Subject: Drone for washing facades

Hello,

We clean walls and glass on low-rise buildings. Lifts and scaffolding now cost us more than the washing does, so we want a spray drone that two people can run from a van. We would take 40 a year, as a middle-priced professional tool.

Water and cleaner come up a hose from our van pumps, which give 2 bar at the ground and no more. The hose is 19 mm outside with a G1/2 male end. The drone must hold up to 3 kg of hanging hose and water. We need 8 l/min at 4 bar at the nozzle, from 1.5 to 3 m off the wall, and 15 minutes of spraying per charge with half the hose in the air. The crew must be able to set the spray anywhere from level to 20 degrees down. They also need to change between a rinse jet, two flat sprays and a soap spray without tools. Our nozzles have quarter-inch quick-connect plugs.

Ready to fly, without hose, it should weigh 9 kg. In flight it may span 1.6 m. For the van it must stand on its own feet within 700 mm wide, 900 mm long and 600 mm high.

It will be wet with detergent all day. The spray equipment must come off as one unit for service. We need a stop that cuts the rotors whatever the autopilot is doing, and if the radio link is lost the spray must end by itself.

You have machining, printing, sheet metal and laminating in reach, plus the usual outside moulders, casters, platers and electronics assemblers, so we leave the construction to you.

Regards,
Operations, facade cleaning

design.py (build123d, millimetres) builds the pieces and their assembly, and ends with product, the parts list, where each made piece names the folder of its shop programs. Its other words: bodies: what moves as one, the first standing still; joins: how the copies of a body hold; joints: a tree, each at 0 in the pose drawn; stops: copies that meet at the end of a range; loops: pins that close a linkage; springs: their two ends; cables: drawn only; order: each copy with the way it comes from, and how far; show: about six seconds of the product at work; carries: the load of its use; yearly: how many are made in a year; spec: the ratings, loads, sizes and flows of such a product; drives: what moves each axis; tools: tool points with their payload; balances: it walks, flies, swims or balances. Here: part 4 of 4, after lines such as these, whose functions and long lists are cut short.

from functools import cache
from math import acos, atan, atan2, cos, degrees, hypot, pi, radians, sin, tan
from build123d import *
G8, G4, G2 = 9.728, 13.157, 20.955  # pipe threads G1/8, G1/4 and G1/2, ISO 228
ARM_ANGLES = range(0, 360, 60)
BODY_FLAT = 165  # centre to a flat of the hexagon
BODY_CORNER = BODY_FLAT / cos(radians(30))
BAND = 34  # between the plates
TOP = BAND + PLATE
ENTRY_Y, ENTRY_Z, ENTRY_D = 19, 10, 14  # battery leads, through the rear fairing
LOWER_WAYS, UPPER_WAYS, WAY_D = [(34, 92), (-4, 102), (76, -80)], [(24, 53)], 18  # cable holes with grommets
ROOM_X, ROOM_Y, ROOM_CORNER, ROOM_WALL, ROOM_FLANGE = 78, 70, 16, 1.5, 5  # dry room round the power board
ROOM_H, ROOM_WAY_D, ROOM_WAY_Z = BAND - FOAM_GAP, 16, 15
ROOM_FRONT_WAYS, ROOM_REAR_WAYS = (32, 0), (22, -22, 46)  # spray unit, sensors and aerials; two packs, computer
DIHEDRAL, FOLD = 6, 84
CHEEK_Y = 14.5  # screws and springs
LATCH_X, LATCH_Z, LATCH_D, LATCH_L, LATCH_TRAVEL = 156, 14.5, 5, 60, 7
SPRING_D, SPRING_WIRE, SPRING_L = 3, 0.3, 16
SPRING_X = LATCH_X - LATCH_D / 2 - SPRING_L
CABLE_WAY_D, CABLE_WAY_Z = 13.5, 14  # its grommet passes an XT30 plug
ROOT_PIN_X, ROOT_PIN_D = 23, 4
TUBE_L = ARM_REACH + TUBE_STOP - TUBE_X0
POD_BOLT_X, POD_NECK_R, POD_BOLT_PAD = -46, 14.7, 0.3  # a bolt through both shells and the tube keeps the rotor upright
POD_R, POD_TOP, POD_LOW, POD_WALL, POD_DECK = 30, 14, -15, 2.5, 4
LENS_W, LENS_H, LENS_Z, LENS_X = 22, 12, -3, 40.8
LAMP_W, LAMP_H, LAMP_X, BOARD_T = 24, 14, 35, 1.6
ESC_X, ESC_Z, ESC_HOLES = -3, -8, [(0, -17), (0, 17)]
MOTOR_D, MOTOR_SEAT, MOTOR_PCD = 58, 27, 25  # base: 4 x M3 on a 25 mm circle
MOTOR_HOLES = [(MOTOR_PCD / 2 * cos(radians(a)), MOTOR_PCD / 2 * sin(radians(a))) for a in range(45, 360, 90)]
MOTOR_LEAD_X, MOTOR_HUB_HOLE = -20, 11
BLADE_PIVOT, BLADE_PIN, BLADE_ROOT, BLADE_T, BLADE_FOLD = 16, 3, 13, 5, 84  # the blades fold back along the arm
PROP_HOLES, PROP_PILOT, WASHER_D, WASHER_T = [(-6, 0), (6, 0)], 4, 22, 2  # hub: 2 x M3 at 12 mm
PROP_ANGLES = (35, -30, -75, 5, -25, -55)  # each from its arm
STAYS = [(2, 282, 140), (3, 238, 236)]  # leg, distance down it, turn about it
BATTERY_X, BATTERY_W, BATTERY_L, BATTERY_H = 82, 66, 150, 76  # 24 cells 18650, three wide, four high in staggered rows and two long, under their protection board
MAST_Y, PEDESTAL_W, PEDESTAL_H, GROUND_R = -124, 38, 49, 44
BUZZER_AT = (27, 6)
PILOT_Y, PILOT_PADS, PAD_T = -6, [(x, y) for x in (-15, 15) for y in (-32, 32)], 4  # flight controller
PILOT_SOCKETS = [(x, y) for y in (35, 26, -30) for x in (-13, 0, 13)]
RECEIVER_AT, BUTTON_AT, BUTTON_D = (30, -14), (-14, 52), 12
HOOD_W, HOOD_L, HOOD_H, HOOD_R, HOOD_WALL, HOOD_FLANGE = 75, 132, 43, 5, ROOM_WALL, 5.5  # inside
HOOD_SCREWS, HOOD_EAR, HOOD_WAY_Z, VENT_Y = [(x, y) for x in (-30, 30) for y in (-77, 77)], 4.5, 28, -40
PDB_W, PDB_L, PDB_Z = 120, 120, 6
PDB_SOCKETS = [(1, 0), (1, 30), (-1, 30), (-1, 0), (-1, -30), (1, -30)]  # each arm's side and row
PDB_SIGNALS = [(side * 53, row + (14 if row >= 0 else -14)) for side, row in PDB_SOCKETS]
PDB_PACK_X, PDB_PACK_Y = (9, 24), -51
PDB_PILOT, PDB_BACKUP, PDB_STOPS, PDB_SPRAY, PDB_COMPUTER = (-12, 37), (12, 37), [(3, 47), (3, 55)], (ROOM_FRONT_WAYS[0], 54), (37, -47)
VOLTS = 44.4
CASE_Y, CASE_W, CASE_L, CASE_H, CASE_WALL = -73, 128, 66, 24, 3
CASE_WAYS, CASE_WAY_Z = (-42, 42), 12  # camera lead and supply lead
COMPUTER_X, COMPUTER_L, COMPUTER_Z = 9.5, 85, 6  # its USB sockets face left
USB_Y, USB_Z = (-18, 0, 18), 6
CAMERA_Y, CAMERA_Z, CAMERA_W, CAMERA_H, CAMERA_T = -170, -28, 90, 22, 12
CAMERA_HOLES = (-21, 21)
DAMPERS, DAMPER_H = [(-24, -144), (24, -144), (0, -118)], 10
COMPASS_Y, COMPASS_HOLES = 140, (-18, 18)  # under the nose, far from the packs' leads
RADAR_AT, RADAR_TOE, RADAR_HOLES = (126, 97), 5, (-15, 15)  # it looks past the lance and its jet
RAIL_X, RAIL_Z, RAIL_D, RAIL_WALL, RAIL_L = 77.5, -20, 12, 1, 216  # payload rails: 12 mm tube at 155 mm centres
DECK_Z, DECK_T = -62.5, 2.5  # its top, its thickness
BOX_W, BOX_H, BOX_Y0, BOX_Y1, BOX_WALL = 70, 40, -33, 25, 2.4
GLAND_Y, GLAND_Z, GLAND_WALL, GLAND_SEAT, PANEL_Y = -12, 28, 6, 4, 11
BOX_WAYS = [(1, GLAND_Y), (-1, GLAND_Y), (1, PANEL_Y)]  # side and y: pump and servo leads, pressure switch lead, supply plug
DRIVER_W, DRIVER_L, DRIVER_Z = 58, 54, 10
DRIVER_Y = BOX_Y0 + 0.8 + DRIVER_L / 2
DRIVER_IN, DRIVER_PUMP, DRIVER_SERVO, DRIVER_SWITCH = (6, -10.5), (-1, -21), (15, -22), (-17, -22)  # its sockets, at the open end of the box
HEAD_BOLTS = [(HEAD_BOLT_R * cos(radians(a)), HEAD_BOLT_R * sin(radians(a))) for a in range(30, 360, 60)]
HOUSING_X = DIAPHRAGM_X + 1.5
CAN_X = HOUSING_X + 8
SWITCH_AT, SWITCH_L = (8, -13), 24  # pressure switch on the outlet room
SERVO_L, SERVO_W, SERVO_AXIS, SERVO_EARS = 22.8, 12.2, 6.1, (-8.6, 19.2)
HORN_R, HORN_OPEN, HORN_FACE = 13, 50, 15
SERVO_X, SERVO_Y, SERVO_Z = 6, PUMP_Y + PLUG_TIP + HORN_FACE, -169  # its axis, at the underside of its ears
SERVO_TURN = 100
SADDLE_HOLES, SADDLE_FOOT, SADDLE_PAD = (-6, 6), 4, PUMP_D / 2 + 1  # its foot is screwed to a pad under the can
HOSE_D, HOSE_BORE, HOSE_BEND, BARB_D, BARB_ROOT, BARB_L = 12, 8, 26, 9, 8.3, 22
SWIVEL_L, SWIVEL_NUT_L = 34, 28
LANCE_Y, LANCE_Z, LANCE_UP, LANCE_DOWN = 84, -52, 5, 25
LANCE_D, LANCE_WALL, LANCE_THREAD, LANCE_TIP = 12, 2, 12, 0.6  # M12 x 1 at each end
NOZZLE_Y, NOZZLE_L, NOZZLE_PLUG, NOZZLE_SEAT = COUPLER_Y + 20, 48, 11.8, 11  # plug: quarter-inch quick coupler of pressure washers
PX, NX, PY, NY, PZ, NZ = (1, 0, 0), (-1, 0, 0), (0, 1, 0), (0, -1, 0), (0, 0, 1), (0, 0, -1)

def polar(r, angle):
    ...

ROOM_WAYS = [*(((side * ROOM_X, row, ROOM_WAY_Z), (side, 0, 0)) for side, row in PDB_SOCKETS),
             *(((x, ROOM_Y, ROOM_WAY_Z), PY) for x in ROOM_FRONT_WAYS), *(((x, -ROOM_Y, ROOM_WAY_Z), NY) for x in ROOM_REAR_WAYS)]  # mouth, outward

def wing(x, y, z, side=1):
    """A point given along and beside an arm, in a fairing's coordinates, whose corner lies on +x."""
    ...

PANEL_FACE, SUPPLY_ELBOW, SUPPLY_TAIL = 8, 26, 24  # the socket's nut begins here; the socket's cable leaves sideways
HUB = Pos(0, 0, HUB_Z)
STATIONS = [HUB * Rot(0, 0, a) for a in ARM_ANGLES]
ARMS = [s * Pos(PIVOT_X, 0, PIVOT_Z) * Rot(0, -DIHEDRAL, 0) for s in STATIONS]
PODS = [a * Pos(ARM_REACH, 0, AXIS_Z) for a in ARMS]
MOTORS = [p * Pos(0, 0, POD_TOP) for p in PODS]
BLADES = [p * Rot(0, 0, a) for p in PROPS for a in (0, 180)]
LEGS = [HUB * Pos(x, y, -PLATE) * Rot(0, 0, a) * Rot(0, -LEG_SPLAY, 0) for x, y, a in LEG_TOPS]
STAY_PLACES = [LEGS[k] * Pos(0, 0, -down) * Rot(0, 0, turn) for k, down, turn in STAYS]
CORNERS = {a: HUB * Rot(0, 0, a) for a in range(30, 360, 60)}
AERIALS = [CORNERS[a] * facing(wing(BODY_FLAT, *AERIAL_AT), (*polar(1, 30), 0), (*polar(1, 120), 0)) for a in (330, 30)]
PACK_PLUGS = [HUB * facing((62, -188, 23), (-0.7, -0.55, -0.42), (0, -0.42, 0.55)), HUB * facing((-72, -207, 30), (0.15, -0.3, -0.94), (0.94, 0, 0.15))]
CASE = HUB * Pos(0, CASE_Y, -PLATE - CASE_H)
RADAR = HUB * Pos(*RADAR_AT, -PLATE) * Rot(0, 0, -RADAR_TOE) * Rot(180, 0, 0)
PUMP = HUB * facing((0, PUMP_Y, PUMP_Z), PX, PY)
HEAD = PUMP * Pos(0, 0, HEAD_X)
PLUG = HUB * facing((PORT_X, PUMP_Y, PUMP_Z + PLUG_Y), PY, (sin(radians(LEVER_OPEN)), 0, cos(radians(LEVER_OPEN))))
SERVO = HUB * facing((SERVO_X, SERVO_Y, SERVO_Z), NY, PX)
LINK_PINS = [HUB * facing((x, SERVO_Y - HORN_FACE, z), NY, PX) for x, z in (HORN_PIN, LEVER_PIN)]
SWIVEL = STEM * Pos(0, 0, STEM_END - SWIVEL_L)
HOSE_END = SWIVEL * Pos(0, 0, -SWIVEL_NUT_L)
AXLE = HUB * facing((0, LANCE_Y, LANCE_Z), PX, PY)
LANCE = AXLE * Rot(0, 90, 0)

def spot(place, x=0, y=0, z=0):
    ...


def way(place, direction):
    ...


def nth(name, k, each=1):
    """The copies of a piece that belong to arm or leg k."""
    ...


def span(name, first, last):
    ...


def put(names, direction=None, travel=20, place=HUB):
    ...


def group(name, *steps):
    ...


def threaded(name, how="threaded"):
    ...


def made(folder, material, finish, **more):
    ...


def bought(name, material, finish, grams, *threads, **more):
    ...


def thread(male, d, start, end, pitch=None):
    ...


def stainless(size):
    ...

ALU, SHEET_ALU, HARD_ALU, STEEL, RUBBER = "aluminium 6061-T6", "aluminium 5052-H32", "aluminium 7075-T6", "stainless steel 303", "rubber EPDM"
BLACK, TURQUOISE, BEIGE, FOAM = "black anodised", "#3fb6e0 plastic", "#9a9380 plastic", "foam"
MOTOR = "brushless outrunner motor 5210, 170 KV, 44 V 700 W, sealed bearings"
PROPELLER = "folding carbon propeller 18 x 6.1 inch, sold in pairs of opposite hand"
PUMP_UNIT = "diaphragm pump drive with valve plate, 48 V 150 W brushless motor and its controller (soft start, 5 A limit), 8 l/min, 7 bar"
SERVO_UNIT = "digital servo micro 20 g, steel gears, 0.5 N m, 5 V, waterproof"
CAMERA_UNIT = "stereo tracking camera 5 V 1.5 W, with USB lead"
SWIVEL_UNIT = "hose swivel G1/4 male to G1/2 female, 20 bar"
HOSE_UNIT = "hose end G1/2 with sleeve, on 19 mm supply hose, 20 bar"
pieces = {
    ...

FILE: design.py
    "Room wall": made("room_wall", "PA12", "black plastic"),
    "Room gasket": made("room_gasket", FOAM, "black foam"),
    "Hood": made("hood", "PA12", "black plastic"),
    "Hood gasket": made("hood_gasket", FOAM, "black foam"),
    "Case gasket": made("case_gasket", FOAM, "black foam"),

    "Motor base": bought(MOTOR, "aluminium", BLACK, 26, *(thread(False, 3, (x, y, 0), (x, y, 4.8)) for x, y in MOTOR_HOLES)),
    "Motor stator": bought(MOTOR, "electrical steel", "#5d666c paint", 62),
    "Motor windings": bought(MOTOR, "copper", "copper", 36),
    "Motor bearing": bought(MOTOR, "stainless steel", "stainless steel", 2),
    "Motor shaft": bought(MOTOR, "stainless steel", "stainless steel", 8),
    "Motor bell": bought(MOTOR, "aluminium and steel", BLACK, 44, *(thread(False, 3, (x, y, MOTOR_SEAT), (x, y, MOTOR_SEAT - 6.5)) for x, y in PROP_HOLES)),
    "Motor magnets": bought(MOTOR, "neodymium magnet", "nickel", 20),
    "Motor sleeve": bought("aluminium spacer 6 x 3.2 x 4", "aluminium", "aluminium", 0.22),
    "Propeller hub": bought(PROPELLER, "aluminium", BLACK, 15),
    "Propeller CCW": bought(PROPELLER, "carbon fibre", "#2b2b2b plastic", 16),
    "Propeller CW": bought(PROPELLER, "carbon fibre", "#2b2b2b plastic", 16),
    "Speed controller": bought("brushless speed controller 12S 40 A, coated, with XT30 and JST PH sockets", "FR4", "#1d5a38 plastic", 26),
    "Hinge pin": bought("headed pin 5 x 39 with a groove for an E-clip, hardened stainless", "stainless steel 420", "stainless steel", 6.5),
    "Hinge bush": bought("flanged plain bush 5 x 7 x 5, flange 11, plastic", "PA6", "dark grey plastic", 0.22),
    "Root grommet": bought("rubber sleeve grommet for a 13.5 mm hole", RUBBER, "black rubber", 1),
    "Entry grommet": bought("rubber grommet for a 14 mm hole in a 2 mm wall", RUBBER, "black rubber", 0.6),
    "Plate grommet": bought("rubber grommet for an 18 mm hole in a 1.5 mm wall", RUBBER, "black rubber", 0.7),
    "Room grommet": bought("rubber grommet for a 16 mm hole in a 1.5 mm wall", RUBBER, "black rubber", 0.6),
    "Case grommet": bought("split rubber grommet for a 14 mm hole in a 3 mm wall", RUBBER, "black rubber", 0.6),
    "Vent patch": bought("self-adhesive vent 10 mm, membrane on a polyester backing, IP67", "PET", "white plastic", 0.05),
    "Foot": bought("rubber ferrule for 22 mm tube", "rubber", "#2e2f2f rubber", 14),
    "Battery": bought("lithium-ion battery 12S2P of 18650 cells, 44.4 V 6 Ah 60 A, with 80 A fuse, protection board and thermistor", "lithium-ion", "#dcdcd8 plastic", 1300),
    "Battery strap": bought("hook-and-loop battery strap 20 x 400", "fabric", "black fabric", 6.5, flexible=True),
    "Right battery plug": bought("anti-spark connector XT90-S, 90 A, two brass terminals, mated pair", "brass and PA6", "#f07828 plastic", 15),
    "Left battery plug": bought("anti-spark connector XT90-S, 90 A, two brass terminals, mated pair, blue", "brass and PA6", "#6a6ec8 plastic", 15),
    "Satellite aerial": bought("helical satellite receiver and aerial 5 V", "ABS", "#505256 plastic", 22, thread(True, 8, (0, 0, 0), (0, 0, -9))),
    "Link aerial": bought("telemetry aerial with bulkhead socket", "brass", "brass", 7, thread(True, 6, (0, 0, 0), (0, 0, -7))),
    "Control aerial": bought("control aerial with elbow and bulkhead socket", "ABS", "#6a6c70 plastic", 9, thread(True, 6, (0, 0, 0), (0, 0, -7))),
    "Compass": bought("compass module 5 V, IP67", "ABS", TURQUOISE, 20, *(thread(False, 3, (x, 0, 0), (x, 0, 7.5)) for x in COMPASS_HOLES)),
    "Buzzer": bought("warning buzzer 5 V, potted", "ABS", "#a8a8a8 plastic", 5),
    "Flight controller": bought("flight controller 5 V 2.5 W with inertial unit, barometer and two supply inputs", "ABS", "#202124 plastic", 73),
    "Damping pad": bought("self-adhesive damping pad 12 x 12 x 4", "foam", "grey foam", 0.3),
    "Receiver": bought("control and telemetry radio 5 V, with a stop relay 60 V", "ABS", "black plastic", 16),
    "Safety button": bought("latching stop button 12 mm, 60 V, IP67", "stainless steel", "#c0281e plastic", 8, thread(True, 12, (0, 0, 0), (0, 0, -12))),
    "Button nut": bought("panel nut M12 x 1", "brass", "nickel", 2, thread(False, 12, (0, 0, 0), (0, 0, 3))),
    "Board standoff": bought("hexagon standoff M3 x 6, male and female", "brass", "nickel", 1.3, thread(True, 3, (0, 0, 0), (0, 0, -8)), thread(False, 3, (0, 0, PDB_Z), (0, 0, PDB_Z - 5))),
    "Computer": bought("single-board computer 85 x 56, 5 V 4 W, with heat sink", "FR4", "#1d6a38 plastic", 52),
    "Damper": bought("rubber buffer mount 10 x 10 M3, two tapped holes", "rubber", "black rubber", 2,
                     thread(False, 3, (0, 0, 0), (0, 0, 4.5)), thread(False, 3, (0, 0, DAMPER_H), (0, 0, DAMPER_H - 4.5))),
    "Camera": bought(CAMERA_UNIT, "aluminium", "aluminium", 48, *(thread(False, 3, (x, 0, -CAMERA_T), (x, 0, 5 - CAMERA_T)) for x in CAMERA_HOLES)),
    "Camera face": bought(CAMERA_UNIT, "glass", "#4a4c78 plastic", 6),
    "Camera plug": bought(CAMERA_UNIT, "PVC", "#2f78b0 plastic", 4),
    "Computer plug": bought(CAMERA_UNIT, "PVC", "#2f78b0 plastic", 4),
    "Radar": bought("distance radar 60 GHz, 12 degree beam, 5 V 1 W, IP67", "ABS", "black plastic", 26, *(thread(False, 3, (x, 0, 0), (x, 0, 7.5)) for x in RADAR_HOLES)),
    # the right gland has an insert with three holes; inserts and sealing lips are not drawn
    "Cable gland": bought("cable gland M12 x 1.5, cable 3 to 6.5", "PA6", "black plastic", 3, thread(True, 12, (0, 0, 0), (0, 0, -8), 1.5)),
    "Gland nut": bought("lock nut M12 x 1.5 for a cable gland", "PA6", "black plastic", 1, thread(False, 12, (0, 0, 0), (0, 0, 3), 1.5)),
    "Backup capacitor": bought("double-layer capacitor 2.5 F 5.5 V, two balanced cells in a case 21 x 11 x 24", "aluminium", "black plastic", 6),
    "Supply plug": bought("panel plug M12 L-coded, 5 pins, 63 V 16 A, IP67", "brass and PA6", "nickel", 13,
                          thread(True, 12, (0, 0, 0), (0, 0, -8), 1.5), thread(True, 12, (0, 0, PANEL_FACE - 2), (0, 0, PANEL_FACE + 7))),
    "Supply socket": bought("angled cable socket M12 L-coded, 5 pins, 63 V 16 A, IP67, moulded on its lead", "brass and TPU", "black plastic", 16,
                            thread(False, 12, (0, 0, PANEL_FACE), (0, 0, PANEL_FACE + 8))),
    "Pump can": bought(PUMP_UNIT, "aluminium", "#242528 paint", 175, *(thread(False, 3, (0, -SADDLE_PAD, SERVO_X + x), (0, 7 - SADDLE_PAD, SERVO_X + x)) for x in SADDLE_HOLES)),
    "Pump end cap": bought(PUMP_UNIT, "PA6-GF30", "#3a1f1f plastic", 29),
    "Pump controller": bought(PUMP_UNIT, "FR4", "#1d5a38 plastic", 36),
    "Pump stator": bought(PUMP_UNIT, "electrical steel", "#5d666c paint", 155),
    "Pump windings": bought(PUMP_UNIT, "copper", "copper", 70),
    "Pump magnet": bought(PUMP_UNIT, "neodymium magnet", "nickel", 36),
    "Pump armature": bought(PUMP_UNIT, "stainless steel 420", "stainless steel", 155),
    "Pump bearing": bought(PUMP_UNIT, "stainless steel 420", "stainless steel", 10),
    "Pump housing": bought(PUMP_UNIT, "aluminium", "black paint", 143, *(thread(False, 4, (x, y, HOUSING_X), (x, y, CAN_X)) for x, y in HEAD_BOLTS)),
    "Wobble plate": bought(PUMP_UNIT, "aluminium", "aluminium", 48),
    "Diaphragm": bought(PUMP_UNIT, RUBBER, "#d8c890 rubber", 12),
    "Valve plate": bought(PUMP_UNIT, "PP", "black plastic", 36),
    "Inlet valve": bought(PUMP_UNIT, RUBBER, "black rubber", 0.2),
    "Outlet valve": bought(PUMP_UNIT, RUBBER, "black rubber", 1),
    "Isolator": bought(PUMP_UNIT, RUBBER, "black rubber", 1.3),
    "Servo case": bought(SERVO_UNIT, "PA6-GF30", "#2a4a40 plastic", 18.8),
    "Servo horn": bought(SERVO_UNIT, "acetal (POM)", "white plastic", 1.2, thread(False, 2, (HORN_R, 0, HORN_FACE), (HORN_R, 0, HORN_FACE - 3.6))),
    "Link screw": bought("shoulder screw 3 x 2, M2, stainless", "stainless steel", "stainless steel", 0.4, thread(True, 2, (0, 0, 0), (0, 0, -3))),
    "Relief valve": bought("relief valve G1/8, 7 bar, tail for 18 mm tube", "PA6-GF30", "#8c8e90 plastic", 14, thread(True, G8, (0, 0, 0), (0, 0, -7))),
    "Pressure switch": bought("pressure switch G1/8, opens at 6.5 bar, IP67", "PA6-GF30", "black plastic", 14, thread(True, G8, (0, 0, 0), (0, 0, -7))),
    "Drain tube": bought("silicone hose 18 x 23", "silicone", "#e8e8e4 rubber", 26, tube=23),
    "Drain clip": bought("snap hose clip 23 mm", "PA6", "#30b8b8 plastic", 1.5, flexible=True),
    "Swivel spindle": bought(SWIVEL_UNIT, "stainless steel", "stainless steel", 52, thread(True, G4, (0, 0, 0), (0, 0, 8))),
    "Swivel nut": bought(SWIVEL_UNIT, "stainless steel", "stainless steel", 55, thread(False, G2, (0, 0, -SWIVEL_NUT_L), (0, 0, 13 - SWIVEL_NUT_L))),
    "Strainer": bought("strainer washer G1/2, 0.4 mm mesh", RUBBER, "black rubber", 1),
    "Hose end": bought(HOSE_UNIT, "aluminium", "aluminium", 20, thread(True, G2, (0, 0, 0), (0, 0, 11))),
    "Hose sleeve": bought(HOSE_UNIT, "PA6-GF30", "black plastic", 14),
    "Feed tail": bought("hose barb fitting G1/8, short thread, hose 8 mm", "PA6-GF30", "#1f6a3c plastic", 2, thread(True, G8, (0, 0, 0), (0, 0, -5))),
    "Outlet tail": bought("hose barb fitting G1/4, hose 8 mm, straight", "PA6-GF30", "black plastic", 4, thread(True, G4, (0, 0, 0), (0, 0, -8))),
    "Inlet elbow": bought("hose barb swivel elbow G1/4, hose 8 mm", "PA6-GF30", "black plastic", 6, thread(True, G4, (0, 0, 0), (0, 0, -8))),
    "Feed hose": bought("braided silicone hose 8 x 12, 12 bar", "silicone", "#cfcfc4 rubber", 20, tube=HOSE_D),
    "Delivery hose": bought("braided EPDM hose 8 x 12, 15 bar", RUBBER, "black rubber", 17, tube=HOSE_D),
    "Hose clip": bought("ear hose clip 12 mm, stainless", "stainless steel", "stainless steel", 1.5, flexible=True),
    "Quick coupler": bought("quick coupler 1/4 inch, M12 x 1 female, stainless", "stainless steel", "stainless steel", 54, thread(False, 12, (0, 0, 0), (0, 0, LANCE_THREAD + 1))),
    "Lance nut": bought("tapped clamping lever M6, lever 45 mm, zinc, stainless insert", "zinc die casting", "black paint", 25, thread(False, 6, (0, 0, 0), (0, 0, 10))),
    "Disc spring": bought("disc spring 12.5 x 6.2 x 0.7, stainless, 660 N, pressed flat", "stainless steel", "stainless steel", 0.5),
    "Seat spring": bought("compression spring 0.5 x 6.8, free length 10, stainless, 3.7 N as fitted", "stainless steel", "stainless steel", 0.15),
    "Seat seal": {"bought": "ORING 6.5x1", "material": RUBBER},
    "Stem seal": {"bought": "ORING 4.5x1", "material": RUBBER},
    "Axle seal": {"bought": "ORING 9x1.5", "material": RUBBER},
    **{name: stainless(size) for size, names in {
        "ISO7380 M3x5": ("Damper screw",), "ISO7380 M3x6": ("Board screw", "Camera screw", "Leg screw", "Tray screw"),
        "ISO7380 M3x8": ("Lower screw", "Upper screw", "Radar screw", "Compass screw", "Hanger screw", "Hood screw"),
        "ISO7380 M3x10": ("Socket screw", "Motor screw", "Saddle screw"), "ISO7380 M3x30": ("Case screw",),
        "ISO7380 M4x12": ("Deck screw",), "ISO7380 M4x16": ("Inlet bolt", "Block screw"), "ISO7380 M4x20": ("Pump bolt",),
        "ISO4762 M3x12": ("Clamp screw", "Pinch screw"), "ISO4762 M3x16": ("Propeller screw",), "ISO4762 M3x35": ("Pod bolt",), "ISO4762 M4x40": ("Head screw",),
        "ISO4026 M3x4": ("Lever screw",), "ISO4026 M4x4": ("Spring screw",), "ISO4026 M4x8": ("Axle screw",),
        "TAPPING 2.2x6.5": ("Controller screw", "Computer screw"), "TAPPING 2.2x9.5": ("Servo screw",),
        "TAPPING 2.9x9.5": ("Pedestal screw", "Aerial plate screw", "Box screw", "Room screw"),
        "TAPPING 2.9x13": ("Pod screw", "Nose screw", "Lid screw"), "CLINCH M3": ("Case nut", "Deck nut"),
        "ISO10511 M3": ("Standoff nut", "Pod nut"), "ISO10511 M4": ("Inlet bolt nut", "Pump nut"), "ISO7040 M10": ("Stem nut",),
        "ISO4035 M6": ("Aerial nut",), "ISO4035 M8": ("Mast nut",), "ISO7089 M4": ("Pump washer", "Head washer"),
        "ISO2338 5x60": ("Latch pin",), "ISO2338 4x28": ("Root pin",), "ISO2338 5x40": ("Stop pin",), "DIN6799 4": ("Hinge clip",),
    }.items() for name in names},
}

SIX = range(len(ARM_ANGLES))
LENS_OF = ["Green lens-1", "Red lens-1", "Red lens-2", "Green lens-2", "Blue lens-1", "Blue lens-2"]
BLADES_OF = [nth("Propeller CW" if k % 2 else "Propeller CCW", k // 2, 2) for k in SIX]
NOZZLES = ["Jet nozzle-1", "Narrow nozzle-1", "Fan nozzle-1", "Soap nozzle-1"]
STATOR = {"Motor base": 1, "Motor stator": 1, "Motor windings": 1, "Motor bearing": 2}
ROTOR = {"Motor shaft": 1, "Motor bell": 1, "Motor magnets": 1}
ARM = {"Arm root": 1, "Hinge bush": 2, "Root grommet": 1, "Arm tube": 1, "Root pin": 1, "Collar": 1, "Pod top": 1, "Pod bottom": 1, "Pod screw": 4, "Nose screw": 2,
       "Speed controller": 1, "Controller screw": 2, "Lamp board": 1, "Pod bolt": 1, "Pod nut": 1, "Motor plate": 1, "Motor sleeve": 4, "Motor screw": 4, **STATOR}
PUMP_PARTS = ["Pump can-1", "Pump end cap-1", "Pump controller-1", "Pump stator-1", "Pump windings-1", "Pump magnet-1", "Pump armature-1", *span("Pump bearing", 1, 2),
              "Pump housing-1", "Wobble plate-1", "Diaphragm-1", "Valve plate-1", *span("Inlet valve", 1, 4), "Outlet valve-1", *span("Isolator", 1, 4)]


def of_arm(counts, k):
    return [copy for name, each in counts.items() for copy in nth(name, k, each)]


bodies = {
    "frame": ["Lower plate-1"],
    **{f"arm {k + 1}": [*of_arm(ARM, k), LENS_OF[k]] for k in SIX},
    **{f"rotor {k + 1}": of_arm({**ROTOR, "Propeller hub": 1, "Propeller washer": 1, "Propeller screw": 2}, k) for k in SIX},
    **{f"blade {k + 1}{side}": [copy] for k in SIX for side, copy in zip("ab", BLADES_OF[k])},
    **{f"latch {k + 1}": of_arm({"Latch pin": 1, "Latch slider": 1, "Latch knob": 2}, k) for k in SIX},
    "pump rotor": ["Pump armature-1", "Pump magnet-1"],
    "horn": ["Servo horn-1", "Link screw-1"],
    "link": ["Valve link-1"],
    "plug": ["Valve plug-1", "Stem seal-1", "Valve lever-1", "Lever screw-1", "Link screw-2"],
    "lance": ["Lance hub-1", "Lance tube-1", "Quick coupler-1", *NOZZLES, "Nozzle bar-1"],
    "hose": ["Swivel nut-1", "Strainer-1", "Hose end-1", "Hose sleeve-1"],
}

joins = [
    *([a, b, how] for k in SIX for first, second, each, how in (
        ("Latch pin", "Latch knob", 2, "press"), ("Latch pin", "Latch slider", 1, "glue"), ("Arm root", "Hinge bush", 2, "press"), ("Arm root", "Root grommet", 1, "press"),
        ("Arm root", "Arm tube", 1, "glue"), ("Arm root", "Root pin", 1, "press"),
        ("Arm tube", "Collar", 1, "glue"), ("Arm tube", "Pod top", 1, "clamp"), ("Arm tube", "Pod bottom", 1, "clamp"), ("Hinge pin", "Hinge clip", 1, "clamp"))
      for a in nth(first, k) for b in nth(second, k, each)),
    *([f"Leg-{k}", f"{other}-{k}", how] for k in range(1, 5) for other, how in (("Leg socket", "glue"), ("Foot", "press"))),
    *([f"Leg-{leg + 1}", clamp, "clamp"] for k, (leg, _, _) in enumerate(STAYS) for clamp in nth("Leg clamp", k, 4)),
    *([f"Rail-{k + 1}", clamp, "clamp"] for k in range(2) for clamp in nth("Rail hanger", k, 2) + nth("Deck post", k, 2)),
    *([strap, f"Battery-{k + 1}", "tie"] for k in range(2) for strap in nth("Battery strap", k, 2)),
    *([pad, other, "glue"] for pad in span("Damping pad", 1, 4) for other in ("Upper plate-1", "Flight controller-1")),
    ["Receiver-1", "Upper plate-1", "glue"], ["Buzzer-1", "Aerial plate-1", "glue"], ["Vent patch-1", "Hood-1", "glue"],
    ["Room gasket-1", "Room wall-1", "glue"], ["Hood gasket-1", "Hood-1", "glue"], ["Case gasket-1", "Computer case-1", "glue"],  # the foam is self-adhesive
    ["Stop pin-1", "Lance block-1", "press"], *([body, "Lower plate-1", "press"] for body in span("Case nut", 1, 4)),
    *([body, "Upper plate-1", "press"] for body in span("Deck nut", 1, 10)),
    ["Jet nozzle-1", "Quick coupler-1", "snap"],  # four balls lock it until the coupler's sleeve is drawn back
    ["Hose end-1", "Hose sleeve-1", "crimp"],  # the sleeve is screwed over the tail, and squeezes the hose on it
    ["Pump end cap-1", "Pump can-1", "press"], ["Pump magnet-1", "Pump armature-1", "glue"],
    ["Pump stator-1", "Pump housing-1", "press"], ["Pump controller-1", "Pump end cap-1", "glue"],
    ["Backup capacitor-1", "Driver board-1", "glue"],  # soldered
    *([nozzle, "Nozzle bar-1", "press"] for nozzle in NOZZLES),
    *([tube, other, how] for tube, tail, clip in (
        ("Feed hose-1", "Feed tail-1", "Hose clip-1"), ("Feed hose-1", "Inlet elbow-1", "Hose clip-2"), ("Delivery hose-1", "Outlet tail-1", "Hose clip-3"),
        ("Delivery hose-1", "Lance axle-1", "Hose clip-4"), ("Drain tube-1", "Relief valve-1", "Drain clip-1")) for other, how in ((tail, "press"), (clip, "clamp"))),
]


def hinge(name, on, moves, place, axis, **more):
    return {"name": name, "type": "hinge", "on": on, "moves": moves, "at": spot(place), "axis": way(place, axis), **more}


def stowed(k):
    """A hub across its arm, and both blades swung back along it."""
    across = 90 if PROP_ANGLES[k] > 0 else -90
    return {f"rotor {k + 1}": across - PROP_ANGLES[k], f"blade {k + 1}a": BLADE_FOLD * across // 90, f"blade {k + 1}b": -BLADE_FOLD * across // 90}


joints = [
    *({"name": f"latch {k + 1}", "type": "slide", "on": "frame", "moves": f"latch {k + 1}", "at": spot(STATIONS[k], LATCH_X, 0, LATCH_Z),
       "axis": way(STATIONS[k], NX), "range": [0, LATCH_TRAVEL]} for k in SIX),
    *(hinge(f"fold {k + 1}", "frame", f"arm {k + 1}", ARMS[k], PY, range=[0, FOLD], holds_by=[f"Latch pin-{k + 1}", f"Arm root-{k + 1}"],
            after={f"latch {k + 1}": LATCH_TRAVEL, **stowed(k)}) for k in SIX),
    *(hinge(f"rotor {k + 1}", f"arm {k + 1}", f"rotor {k + 1}", MOTORS[k], PZ) for k in SIX),
    *(hinge(f"blade {k + 1}{side}", f"rotor {k + 1}", f"blade {k + 1}{side}", BLADES[2 * k + n] * Pos(BLADE_PIVOT, 0, 0), PZ, range=[-BLADE_FOLD, BLADE_FOLD],
            holds_by=[f"Propeller hub-{k + 1}", BLADES_OF[k][n]]) for k in SIX for n, side in enumerate("ab")),
    hinge("pump", "frame", "pump rotor", PUMP, PZ),
    hinge("valve servo", "frame", "horn", SERVO, PZ, range=[0, SERVO_TURN]),
    hinge("valve link", "horn", "link", LINK_PINS[0], PZ),
    hinge("valve plug", "frame", "plug", PLUG, NZ),
    hinge("lance pitch", "frame", "lance", AXLE, PZ, range=[-LANCE_DOWN, LANCE_UP], holds_by=["Lance washer-1", "Lance hub-1"]),
    hinge("hose swivel", "frame", "hose", SWIVEL, PZ, holds_by="load"),
]


def lead(d, finish, *runs):
    """A cable through runs of (body, place, points); it heads from each point between its neighbours."""
    stops = [(body, Vector(spot(place, *p))) for body, place, points in runs for p in points]
    steps = [(b[1] - a[1]) for a, b in zip(stops, stops[1:])]
    ways = [steps[0], *(a.normalized() * b.length + b.normalized() * a.length for a, b in zip(steps, steps[1:])), steps[-1]]
    return {"d": d, "finish": finish, "through": [[body, list(p), [round(v, 3) for v in w.normalized()]] for (body, p), w in zip(stops, ways)]}


def on_frame(*points):
    return "frame", HUB, points


def arm_leads(k):
    (side, row), signal, arm, out = PDB_SOCKETS[k], PDB_SIGNALS[k], f"arm {k + 1}", []
    # folding draws 36 mm of lead out of the body, where a loop holds 41 or more
    if row:
        ahead = 1 if row > 0 else -1
        outside, loop = [(side * 92, row + ahead * 9), (side * 89, ahead * 60)], [(x, y * side * ahead) for x, y in ((103, -24), (95, 0), (97, 25), (115, 27), (124, 13))]
    else:
        outside, loop = [], [(93, 11), (95, 30), (107, 37), (117, 31), (120, 10)]
    for d, finish, y, z, run in ((3, RED, -2.2, -0.8, 23), (3, WIRE, 2.2, -0.8, 26), (2.4, "white plastic", 0, 2.4, 29)):
        start = ([(side * (PDB_W / 2 - 5), row + side * y, PDB_TOP + 2.6)] if y
                 else [(*signal, PDB_TOP + 7), (signal[0] + side * 4, (3 * signal[1] + row) / 4, 22), (side * 68, row, 21)])
        out.append(lead(d, finish, on_frame(*start, *((side * (ROOM_X + x), row + side * y, ROOM_WAY_Z + z) for x in (-4, 2)), *((u, v, run - 9) for u, v in outside)),
                        ("frame", STATIONS[k], [*((u, v, run) for u, v in loop), (135, y, 26 + z), (149, y, 25 + z)]),
                        (arm, ARMS[k], [(-13, y, CABLE_WAY_Z + z + 0.6), (6, y, CABLE_WAY_Z + z), (ROOT_PIN_X, y, CABLE_WAY_Z + z + 1.8), (61, y, CABLE_WAY_Z + z)]),
                        (arm, PODS[k], [(-87, y, z), (POD_BOLT_X, 1.8 * y or 4, z + (0 if y else 2)), (-32, y or 4, z - 1), (ESC_X - 17, y - 1.5 if y else 5, ESC_Z + BOARD_T + 2.6)])))
    out += [lead(3, WIRE, (arm, PODS[k], [(x - 3, y, ESC_Z + BOARD_T + 1), (x - 9, y, 1), (MOTOR_LEAD_X + x + 2, y, 7), (MOTOR_LEAD_X + x, y, POD_TOP - 3), (MOTOR_LEAD_X + x, y, POD_TOP + 5)]))
            for x, y in (polar(1.8, a) for a in (60, 180, 300))]
    return [*out, lead(1.8, RED, (arm, PODS[k], [(12, 0, ESC_Z + BOARD_T + 0.6), (22, 0, LENS_Z), (LAMP_X, 0, LENS_Z)]))]


def pack_leads(k, side, loops, sags=((), ())):
    face, wall = -BATTERY_L / 2 + 2, CORNERS[270]
    out = []
    for (finish, x, z), loop, sag in zip(((RED, -5, -2.6), (WIRE, 5, 2.6)), loops, sags):
        pad, way_x = (side * PDB_PACK_X[finish == WIRE], PDB_PACK_Y), ROOM_REAR_WAYS[k] + side * z
        out.append(lead(4.6, finish, on_frame(*((side * BATTERY_X + 2.4 * x, y, TOP + 36) for y in (face, face - 12)), *loop), ("frame", PACK_PLUGS[k], [(x, 0, -25), (x, 0, -15)])))
        out.append(lead(4.6, finish, ("frame", PACK_PLUGS[k], [(x, 0, 15), (x, 0, 17)]), on_frame(*sag),
                        ("frame", wall, [wing(BODY_FLAT + out_by, BODY_CORNER / 2 - ENTRY_Y, ENTRY_Z + z, side) for out_by in (9, -9)]),
                        on_frame((side * 7, -129, 13 + z), (way_x, -84, ROOM_WAY_Z - 1), (way_x, -ROOM_Y, ROOM_WAY_Z + 1), ((way_x + pad[0]) / 2, pad[1] - 8, ROOM_WAY_Z), (*pad, PDB_TOP))))
    return out


def on_driver(socket, along=0, high=15):
    return socket[0] + along, DRIVER_Y + socket[1], DECK_Z + DRIVER_Z + BOARD_T + high


def driver_lead(d, finish, socket, y, z, *points):
    """From the driver board through the right gland, and over the deck's rear edge."""
    level = DECK_Z + GLAND_Z + z
    return lead(d, finish, on_frame(socket, (socket[0] + 2, socket[1] + 7, level + 2), *((x, GLAND_Y + y, level) for x in (26, 36, 50, 56)),
                                    (66 + 2 * y, -36, level - 7), (65 + 2 * y, -97, -53 + z), *points))


def on_pilot(n):
    """Down into one of the flight controller's sockets."""
    x, y = PILOT_SOCKETS[n]
    return (x, PILOT_Y + y, TOP + PAD_T + 14)


def through_roof(n):
    """Up through the grommet under the hood, each lead at a place of its own."""
    (x, y), (u, v) = UPPER_WAYS[0], polar(4.8, 45 * n)
    return [(x + u, y + v, z) for z in (BAND - 1, TOP + 7)]


def into_room(u, z):
    """Through the dry room's front wall, beside the other leads of sensors and aerials."""
    return [(ROOM_FRONT_WAYS[1] + u, ROOM_Y + y, ROOM_WAY_Z + z) for y in (6, -3)]


def up_from_nose(u):
    x, y = LOWER_WAYS[1]
    return [(x + u, y, z) for z in (-5, 3)]


RED, WIRE, GREY = "#d83a28 rubber", "black rubber", "#85877f rubber"
PDB_TOP, HOOD_WAY, BOX_LEVEL = PDB_Z + BOARD_T, (-HOOD_L / 2, TOP + HOOD_WAY_Z), DECK_Z + GLAND_Z
RECEIVER_END = (RECEIVER_AT[0], RECEIVER_AT[1] + 20)
# Rails. 44.4 V: two 12S packs in parallel, 60 A and a fuse each, through XT90-S plugs and 10 AWG to the power board and its shunt; 44 A in hover with the whole hose, 99 A at most.
#   5 V 3 A, first converter: flight controller, radio and sensors only, 1.2 A. 5 V 3 A, second converter: the controller's second input, and through a 2 A fuse computer and camera, 1.1 A.
#   12 V 0.5 A, a module that stands a short: six lamp boards of 50 mA, each behind a resettable 0.1 A fuse. Fuses on 44.4 V are 58 V blades that break 1000 A, under the hood.
# Rotors 1 to 6: 16 A and 40 N peak, each from a 40 A controller in its pod, which two MOSFETs on the power board switch; XT30 plugs and a 16 AWG pair in the tube; three phases to the motor.
#   A three-core lead beside them brings the pulse from the flight controller, the return and 12 V for the lamp.
# Spray unit: a five-core lead from a terminal block on the power board to an M12 socket on the driver box.
#   Pump: 44.4 V 3.4 A, switched like the rotors, 7.5 A fuse; its own controller ramps it up and limits it to 5 A. Its pulse runs through the pressure switch.
#   Valve servo: 5 V 1.5 A at stall and pulse, from the driver board's converter on a core and 2 A fuse of its own, so that it still shuts after a stop or a fault of the pump.
#   When supply or pulse ends, a small controller on the driver board gives the shut pulse itself. The capacitor feeds it and the servo; it is charged at 0.5 A, in 25 s, before the valve may open.
# Satellite aerial, buzzer, compass, radar and radio: each on its own socket of the flight controller. Camera: USB to the computer, which shares a lead for 5 V and serial.
# Stop: the latching button on the hood, or from afar the radio's stop relay, shorts the MOSFETs' gates and takes the supply from all rotors and the pump, whatever the flight controller does.
#   Both close to stop, so that a broken lead doesn't drop the aircraft. The button is pressed and released with the radio's stop on, and so with the rotors dead.
#   Loss of the link stops the pump, shuts the valve and starts a descent. Without power the driver board shuts the valve from its capacitor. There are no brakes, encoders or fans.
cables = [
    *(c for k in SIX for c in arm_leads(k)),
    *pack_leads(0, 1, ([(82, -131, 59)], [(93, -130, 60)])),
    *pack_leads(1, -1, ([(-75, -131, 60), (-80, -175, 64)], [(-66, -130, 74), (-68, -182, 72)]), ([(-58, -214, -5)], [(-53, -213, 1)])),
    lead(4, GREY, on_frame((*PDB_PILOT, PDB_TOP + 6), (-2, 40, 20), (14, 49, 24), *through_roof(4), (14, 50, TOP + 27), (-5, 35, TOP + 31), on_pilot(0))),
    lead(3, GREY, on_frame((*PDB_BACKUP, PDB_TOP + 6), (15, 43, 23), *through_roof(5), (17, 47, TOP + 25), (4, 33, TOP + 27), on_pilot(1))),
    lead(2, WIRE, on_frame((*PDB_STOPS[1], PDB_TOP + 7), (9, 56, 24), *through_roof(3), (10, 57, TOP + 14), (-8, 54, TOP + 17), (*BUTTON_AT, TOP + HOOD_H + HOOD_WALL - 16))),
    lead(2, WIRE, on_frame((*PDB_STOPS[0], PDB_TOP + 7), (12, 45, 20), (23, 46, 26), *through_roof(6), (28, 33, TOP + 12), (*RECEIVER_END, TOP + 7))),
    lead(6, WIRE, on_frame((PDB_SPRAY[0], PDB_SPRAY[1] + 4, PDB_TOP + 5), (PDB_SPRAY[0], ROOM_Y, ROOM_WAY_Z), (32, 85, 10), (*LOWER_WAYS[0], -2), (40, 88, -19),
                           (57, 65, BOX_LEVEL + 2), (BOX_W / 2 + SUPPLY_ELBOW, PANEL_Y + SUPPLY_TAIL + 8, BOX_LEVEL), (BOX_W / 2 + SUPPLY_ELBOW, PANEL_Y + SUPPLY_TAIL, BOX_LEVEL))),
    lead(3.6, WIRE, on_frame((BOX_W / 2 - 8, PANEL_Y, BOX_LEVEL), (16, PANEL_Y - 4, BOX_LEVEL + 3), (8, -6, BOX_LEVEL + 1), on_driver(DRIVER_IN))),
    driver_lead(2.2, RED, on_driver(DRIVER_PUMP, -4), -1.4, -1, (61, -115, -71), (42, -115, -96), (9, -113, -86), (-6, -103, -85), (-7, -97, -90)),
    driver_lead(2.6, WIRE, on_driver(DRIVER_PUMP, 2), 0, 1.4, (64, -117, -70), (39, -118, -100), (9, -115, -85), (-9.3, -103, -85), (-9.3, -97, -90)),
    driver_lead(2.2, RED, on_driver(DRIVER_SERVO, high=9), 1.4, -1, (73, -110, -63), (78, -114, -104), (76, -107, -146), (62, -91, -168), (42, -84, -172), (SERVO_X + SERVO_L - SERVO_AXIS, -82, SERVO_Z)),
    lead(3, WIRE, on_frame(on_driver(DRIVER_SWITCH, high=9), (-20, -18, BOX_LEVEL), *((x, GLAND_Y, BOX_LEVEL) for x in (-27, -36, -55)), (-92, -13, -42), (-124, -23, -77), (-147, -34, -110)),
         ("frame", HEAD, [(*SWITCH_AT, -SWITCH_L - 4), (*SWITCH_AT, -SWITCH_L)])),
    lead(4, "#2f78b0 rubber", on_frame((-61, -164, CAMERA_Z), (-72, -160, -38), (-69, -145, -52), (-44, -132, -41), (-42, -125, -20)),
         ("frame", CASE, [(CASE_WAYS[0], -CASE_L / 2 - 1, CASE_WAY_Z), (CASE_WAYS[0], USB_Y[1] - 8, COMPUTER_Z + USB_Z)])),
    lead(4, GREY, on_frame((*PDB_COMPUTER, PDB_TOP + 9), (42, -56, 20), (ROOM_REAR_WAYS[2], -ROOM_Y + 3, ROOM_WAY_Z + 2), (ROOM_REAR_WAYS[2] + 2, -ROOM_Y - 5, ROOM_WAY_Z), (62, -84, 13), (73, -81, 7),
                           (79, -80, -3), (91, -81, -10), (106, -99, -27), (85, -123, -35), (54, -129, -18), (43, -110, -13)),
         ("frame", CASE, [(CASE_WAYS[1], -CASE_L / 2, CASE_WAY_Z), (CASE_WAYS[1], -27, CASE_WAY_Z)])),
    lead(3, GREY, on_frame((-6, COMPASS_Y - 10, -16), (-7, 113, -16), *up_from_nose(-3), (-3, 91, 15), *into_room(-2, -2), (3, 59, 19), (16, 58, 25), *through_roof(2), (18, 54, TOP + 26), (15, 35, TOP + 28), on_pilot(2))),
    lead(3, GREY, ("frame", RADAR, [(-22, 0, 12), (-28, -3, 12)]),
         on_frame((86, 118, -12), (50, 118, -13), (9, 107, -17), *up_from_nose(3), (4, 89, 15), *into_room(2, -2), (7, 61, 13), (26, 60, 25), *through_roof(1), (24, 48, TOP + 32), (16, 27, TOP + 32), on_pilot(5))),

    lead(3, "white plastic", on_frame((0, MAST_Y, TOP + PEDESTAL_H - 6), (0, MAST_Y + 4, TOP + 19), (0, MAST_Y + 17, TOP + 7), (-2, -84, TOP + 20),
                                      *((-4, HOOD_WAY[0] + y, HOOD_WAY[1]) for y in (-4, 4)), (-2, -43, TOP + 29), on_pilot(7))),
    lead(3, GREY, on_frame((BUZZER_AT[0], MAST_Y + BUZZER_AT[1] + 7, TOP + 41), (23, -95, TOP + 39), (5, -80, TOP + 29),
                           *((1, HOOD_WAY[0] + y, HOOD_WAY[1]) for y in (-4, 4)), (7, -43, TOP + 30), on_pilot(8))),
    lead(2.4, WIRE, on_frame((RECEIVER_AT[0], RECEIVER_END[1], TOP + 19), (28, 16, TOP + 27), (16, 21, TOP + 37), (3, 20, TOP + 31), on_pilot(4))),
    *(lead(2, WIRE, ("frame", place, [(0, 0, -7), (0, 0, -18)]),
           on_frame(*run, (x + 12, 89, 23), *into_room(x, 2.5), (x + 11, 61, 21), (20, 59 + x, 24), *through_roof(n), (31 + x / 2, 35, TOP + 17), (RECEIVER_END[0] + x, RECEIVER_END[1], TOP + 13)))
      for place, run, x, n in ((AERIALS[0], [(134, -44, 12), (115, -31, 4), (97, 0, 4), (94, 47, 5), (71, 84, 9), (48, 101, 22)], 2, 0), (AERIALS[1], [(104, 89, 12), (80, 94, 11), (47, 107, 22)], -2, 7))),
    lead(19, "#c4de3a rubber", ("hose", HOSE_END, [(0, 0, -42), (0, 0, -75), (12, 5, -220), (-2, -1, -396), (-38, -16, -660), (-92, -39, -990)])),
]


def arm_steps(k):
    station, arm, n = STATIONS[k], ARMS[k], k + 1
    knobs, bushes = nth("Latch knob", k, 2), nth("Hinge bush", k, 2)
    bracket = group(f"hinge {n}", put(f"Hinge bracket-{n}"), put(nth("Latch spring", k, 2), NX, 24, station), put(nth("Spring screw", k, 2), NX, 8, station),
                    put(f"Latch slider-{n}", NX, 44, station), put(f"Latch pin-{n}", PY, 56, station), put(knobs[0], NY, 12, station), put(knobs[1], PY, 12, station))
    top = group(f"pod top {n}", put(f"Pod top-{n}"), put(nth("Motor sleeve", k, 4), PZ, 6, arm), put(of_arm({**STATOR, **ROTOR}, k), PZ, 10, arm),
                put(f"Motor plate-{n}", NZ, 14, arm), put(nth("Motor screw", k, 4), NZ, 22, arm))
    bottom = group(f"pod bottom {n}", put(f"Pod bottom-{n}"), put(f"Speed controller-{n}", PZ, 12, arm), put(nth("Controller screw", k, 2), PZ, 16, arm),
                   put([LENS_OF[k], f"Lamp board-{n}"], PZ, 14, arm))
    whole = group(f"arm {n}", put(f"Arm root-{n}"), put(bushes[0], NY, 10, arm), put(bushes[1], PY, 10, arm), put(f"Root grommet-{n}", PX, 52, arm),
                  put(f"Arm tube-{n}", PX, 32, arm), put(f"Root pin-{n}", PY, 32, arm), put(f"Collar-{n}", PX, TUBE_L, arm), top, put(f"@pod top {n}", PZ, 20, arm),
                  bottom, put(f"@pod bottom {n}", NZ, 20, arm), put(nth("Pod screw", k, 4), PZ, 24, arm), put(nth("Nose screw", k, 2), NZ, 24, arm),
                  put(f"Pod bolt-{n}", PZ, 38, arm), put(f"Pod nut-{n}", NZ, 8, arm))
    return [bracket, put(f"@hinge {n}", PZ, 10), put(nth("Lower screw", k, 4), NZ, 12)], [
        whole, put(f"@arm {n}", PX, 36, station), put(f"Hinge pin-{n}", NY, 42, station), put(f"Hinge clip-{n}", PX, 12, station)]


def leg_steps(k):
    leg, n, screws = LEGS[k], k + 1, nth("Leg screw", k, 2)
    return [group(f"leg {n}", put(f"Leg socket-{n}"), put(f"Leg-{n}", NZ, 34, leg), put(screws[0], NY, 10, leg), put(screws[1], PY, 10, leg), put(f"Foot-{n}", NZ, 26, leg)),
            put(f"@leg {n}", NZ, 10), put(f"Leg cup-{n}", PZ, 10), put(nth("Socket screw", k, 4), PZ, 46)]


def stay_steps(k):
    place, halves, screws = STAY_PLACES[k], nth("Leg clamp", k, 4), nth("Clamp screw", k, 4)
    return [put(halves[0::2], PY, 16, place), put(f"Leg bracket-{k + 1}", NY, 16, place), put(halves[1::2], NY, 16, place),
            put(screws[0::2], PY, 16, place), put(screws[1::2], NY, 16, place)]


pump_steps = [
    group("valve head", put("Pump head-1"), group("plug", put("Valve plug-1"), threaded("Stem seal-1", "opened")), put("@plug", PY, 100),
          group("seat", put("Valve seat-1"), threaded("Seat seal-1", "opened")), put("@seat", PX, 12), put("Seat spring-1", PX, 8),
          put("Valve lever-1", NY, 10), put("Lever screw-1", PY, 8, PLUG), put("Outlet tail-1", PY, 12), put("Inlet elbow-1", PY, 12), put("Relief valve-1", NX, 12),
          put("Pressure switch-1", NX, 12)),
    group("servo", put("Servo saddle-1"), put(["Servo case-1", "Servo horn-1"], NY, 36), put(span("Servo screw", 1, 2), NY, 20)),
    group("pump", put(PUMP_PARTS), put("Head gasket-1", NX, 10), put("@valve head", NX, 10), put(span("Head washer", 1, 6), NX, 4), put(span("Head screw", 1, 6), NX, 44),
          put("@servo", NZ, 10), put(span("Saddle screw", 1, 2), NZ, 14), put("Valve link-1", NY, 10), put(span("Link screw", 1, 2), NY, 10)),
]
payload_steps = [
    put("Payload deck-1"), put(span("Deck post", 1, 4), PZ, 10),
    group("lance", put("Lance block-1"), put("Stop pin-1", PX, 18), put("Lance axle-1", NX, 56), put("Axle screw-1", PY, 12), threaded("Axle seal-1", "opened"),
          put("Lance hub-1", PX, 42), threaded("Axle seal-2", "opened"), put("Lance washer-1", PX, 20), put("Disc spring-1", PX, 18), put("Lance nut-1", PX, 18)),
    put("@lance", PZ, 10), put(span("Deck screw", 1, 5), NZ, 14),
    group("driver", put("Driver box-1"), *({"put": [f"Gland nut-{k + 1}"], "path": [[-6 * BOX_WAYS[k][0], 0, 0], [0, -60, 0]]} for k in (2, 0, 1)),
          put(["Cable gland-1", "Supply plug-1"], PX, 12), put("Cable gland-2", NX, 12), group("circuit", put("Driver board-1"), put("Backup capacitor-1", PZ, 10)), put("@circuit", NY, 60), put("Lid gasket-1", NY, 6), put("Driver lid-1", NY, 6),
          put(span("Lid screw", 1, 6), NY, 16)),
    put("@driver", PZ, 10), put(span("Box screw", 1, 2), NZ, 14),
    group("inlet", put("Inlet bracket-1"), put("Inlet stem-1", NZ, 20), put("Stem nut-1", PZ, 18), put("Feed tail-1", PX, 10), put(["Swivel spindle-1", "Swivel nut-1"], NZ, 12)),
    put("@inlet", NZ, 10), put(span("Inlet bolt", 1, 2), PZ, 18), put(span("Inlet bolt nut", 1, 2), NZ, 12), put("Block screw-1", NZ, 18),
    *pump_steps, put("@pump", NZ, 10), put(span("Pump washer", 1, 4), NZ, 2), put(span("Pump nut", 1, 4), NZ, 2), put(span("Pump bolt", 1, 4), PZ, 24),
    threaded("Feed hose-1"), threaded("Delivery hose-1"), threaded(span("Hose clip", 1, 4), "opened"),
]
order = [
    put("Lower plate-1"), put(span("Case nut", 1, 4), PZ, 4), put(span("Plate grommet", 1, 3), PZ, 8),
    *(step for k in SIX for step in arm_steps(k)[0]),
    put(span("Spacer", 1, 12), PZ, 10), put(span("Lower screw", 25, 36), NZ, 12),
    *(step for k in range(4) for step in leg_steps(k)),
    put(span("Rail hanger", 1, 4), NZ, 10), put(span("Hanger screw", 1, 8), PZ, 12),
    put(span("Board standoff", 1, 4), PZ, 12), put(span("Standoff nut", 1, 4), NZ, 10),
    group("dry room", put("Room wall-1"), *(put(f"Room grommet-{k + 1}", outward, 6) for k, (_, outward) in enumerate(ROOM_WAYS)), put("Room gasket-1", PZ, 6)),
    put("@dry room", PZ, 10), put(span("Room screw", 1, 4), NZ, 12),
    group("computer", put("Computer case-1"), put("Computer-1", PZ, 24), put(span("Computer screw", 1, 4), PZ, 26), {"put": ["Computer plug-1"], "path": [[-9.5, 0, 0], [0, 0, 24]]},
          put(span("Case grommet", 1, 2), NY, 8), put("Case gasket-1", PZ, 6)),
    put("@computer", NZ, 10), put(span("Case screw", 1, 4), NZ, 34),
    group("camera", put("Camera bracket-1"), put(span("Damper", 1, 3), PZ, 6), put(span("Damper screw", 4, 6), NZ, 10),
          put(["Camera-1", "Camera face-1", "Camera plug-1"], NY, 10), put(span("Camera screw", 1, 2), PY, 10)),
    put("@camera", NZ, 10), put(span("Damper screw", 1, 3), PZ, 10), put(["Radar-1", "Compass-1"], NZ, 10), put(span("Radar screw", 1, 2) + span("Compass screw", 1, 2), PZ, 12),
    put("Power board-1", PZ, 34), put(span("Board screw", 1, 4), PZ, 10),
    *(step for k in SIX for step in arm_steps(k)[1]),
    *(step for k, name in enumerate(("Link aerial-1", "Control aerial-1")) for step in (
        group(f"aerial {k + 1}", put(f"Aerial fairing-{k + 1}"), put(name, PZ, 10, AERIALS[k]), put(f"Aerial nut-{k + 1}", NZ, 8, AERIALS[k])), put(f"@aerial {k + 1}", PZ, 70))),
    put([*span("Fairing", 1, 3), "Rear fairing-1"], PZ, 40), put("Entry grommet-1", (*polar(1, 240), 0), 8), put("Entry grommet-2", (*polar(1, 300), 0), 8),
    group("mast", put("Aerial plate-1"), put("Satellite aerial-1", PZ, 12), put("Mast nut-1", NZ, 10), put("Pedestal-1", NZ, 10), put(span("Aerial plate screw", 1, 4), PZ, 14), put("Buzzer-1", NZ, 10)),
    group("upper deck", put("Upper plate-1"), put(span("Deck nut", 1, 10), NZ, 4), put("Plate grommet-4", PZ, 8), put("@mast", PZ, 10), put(span("Pedestal screw", 1, 4), NZ, 14),
          put(span("Damping pad", 1, 4), PZ, 6), put("Flight controller-1", PZ, 10), put("Receiver-1", PZ, 10)),
    put("@upper deck", PZ, 30), put(span("Upper screw", 1, 36), PZ, 12), put(span("Battery tray", 1, 2), PZ, 10), put(span("Tray screw", 1, 6), PZ, 10),
    group("hood", put("Hood-1"), put("Safety button-1", PZ, 20), put("Button nut-1", NZ, 18), put(f"Room grommet-{len(ROOM_WAYS) + 1}", NY, 6), put("Vent patch-1", NX, 4), put("Hood gasket-1", NZ, 6)),
    put("@hood", PZ, 50), put(span("Hood screw", 1, 4), PZ, 12),
    group("spray unit", *payload_steps), put("@spray unit", NZ, 60), put(span("Rail", 1, 2), PY, RAIL_L + 10),
    *(put(nth("Pinch screw", k, 2), NX if k % 2 else PX, 14) for k in range(4)),
    put("Supply socket-1", PX, 8), put("Drain tube-1", NX, 20), threaded("Drain clip-1", "opened"),
    put("Lance tube-1", PY, 14), put("Quick coupler-1", PY, 14),
    group("nozzles", put("Nozzle bar-1"), put(NOZZLES, NY, 30)), put("@nozzles", PY, 18),
    *(step for k in range(len(STAYS)) for step in stay_steps(k)),
    put(span("Battery", 1, 2), PZ, 20), threaded(span("Battery strap", 1, 4), "wound"), put(["Right battery plug-1", "Left battery plug-1"], NY, 30),
    *(step for k in SIX for step in (put([f"Propeller hub-{k + 1}", *BLADES_OF[k]], PZ, 12, ARMS[k]), put(f"Propeller washer-{k + 1}", PZ, 6, ARMS[k]),
                                     put(nth("Propeller screw", k, 2), PZ, 20, ARMS[k]))),
    put("Strainer-1", NZ, 18), put(["Hose end-1", "Hose sleeve-1"], NZ, 14),
]


def all_six(name, value):
    return {f"{name} {k + 1}": value for k in SIX}


STOWED = {joint: value for k in SIX for joint, value in stowed(k).items()}


def running(turns):
    """Rotors, by turns of opposite hand, and the pump."""
    return {**{f"rotor {k + 1}": (-1) ** k * 360 * turns for k in SIX}, "pump": 200 * turns}


product = {
    "name": "Hose-fed six-rotor facade washing drone",
    "yearly": 40,
    "pieces": pieces,
    "bodies": bodies,
    "joins": joins,
    "joints": joints,
    "loops": [{"between": ["link", "plug"], "at": spot(LINK_PINS[1]), "axis": list(NY)}],
    "stops": [*({"joint": f"fold {k + 1}", "at": end, "between": [f"Arm root-{k + 1}", other]} for k in SIX for end, other in ((0, f"Hinge bracket-{k + 1}"), (FOLD, "Lower plate-1"))),
              *({"joint": f"blade {k + 1}{side}", "at": end, "between": [copy, f"Propeller hub-{k + 1}"]}
                for k in SIX for side, copy in zip("ab", BLADES_OF[k]) for end in (-BLADE_FOLD, BLADE_FOLD)),
              *({"joint": f"latch {k + 1}", "at": end, "between": [f"Latch pin-{k + 1}", f"Hinge bracket-{k + 1}"]} for k in SIX for end in (0, LATCH_TRAVEL)),
              *({"joint": "lance pitch", "at": end, "between": ["Lance hub-1", "Stop pin-1"]} for end in (-LANCE_DOWN, LANCE_UP))],
    "springs": [{"copy": copy, "from": ["frame", spot(STATIONS[k], SPRING_X, y, LATCH_Z)], "to": [f"latch {k + 1}", spot(STATIONS[k], SPRING_X + SPRING_L, y, LATCH_Z)]}
                for k in SIX for copy, y in zip(nth("Latch spring", k, 2), (-CHEEK_Y, CHEEK_Y))],
    "drives": [*({"joint": f"rotor {k + 1}", "by": [f"Motor base-{k + 1}", f"Motor bell-{k + 1}"], "rated": 0.55, "peak": 1.0, "speed": 37200} for k in SIX),
               {"joint": "pump", "by": ["Pump can-1", "Pump armature-1"], "rated": 0.45, "peak": 0.9, "speed": 16800},
               {"joint": "valve servo", "by": ["Servo case-1", "Servo horn-1"], "rated": 0.16, "peak": 0.5, "speed": 600}],
    "tools": [{"on": "Hose end-1", "at": spot(HOSE_END), "payload_kg": 3}, {"on": "Jet nozzle-1", "at": spot(LANCE, 0, 0, NOZZLE_Y + NOZZLE_L), "payload_kg": 0}],
    "balances": True,
    "cables": cables,
    "order": order,
    "carries": [{"on": ["Hose end-1"], "newtons": 30}],
    "spec": {
        "grams": 9000,
        "volts": VOLTS, "watts": 1680, "run_hours": 0.25,  # spraying, with half of the hose in the air
        "mates": [["Swivel nut-1", "G1/2"]],
        "loads": [*({"on": f"Motor base-{k + 1}", "newtons": 40, "way": way(ARMS[k], PZ), "at": spot(MOTORS[k])} for k in (0, 1)),
                  {"on": "Jet nozzle-1", "newtons": 8, "way": list(NY)}, {"in": "Pump head-1", "bar": 10}],
        "flows": [{"of": "water", "bar": 7, "in": spot(HOSE_END, 0, 0, -38), "out": spot(LANCE, 0, 0, NOZZLE_Y + NOZZLE_L - 1),
                   "open": {"valve servo": 0}, "shut": {"valve servo": SERVO_TURN}, "bore": 2}],
    },
    "show": [
        {"move": {**all_six("latch", LATCH_TRAVEL), **STOWED, "valve servo": SERVO_TURN}, "seconds": 0.5},
        {"move": all_six("fold", FOLD), "seconds": 0.7},
        {"move": all_six("latch", 0), "seconds": 0.15},
        {"move": all_six("latch", LATCH_TRAVEL), "seconds": 0.15},
        {"move": all_six("fold", 0), "seconds": 0.7},
        {"move": {**all_six("latch", 0), **dict.fromkeys(STOWED, 0), "lance pitch": -20}, "seconds": 0.5},
        {"light": True, "seconds": 0.2},
        {"move": {**running(3), "valve servo": 0, "hose swivel": 40}, "seconds": 1.2, "steady": True},
        {"move": {**running(8), "lance pitch": 0}, "seconds": 1.6, "steady": True},
        {"move": {**running(10), "pump": running(8)["pump"], "valve servo": SERVO_TURN, "hose swivel": 0}, "seconds": 0.7, "steady": True},
    ],
}
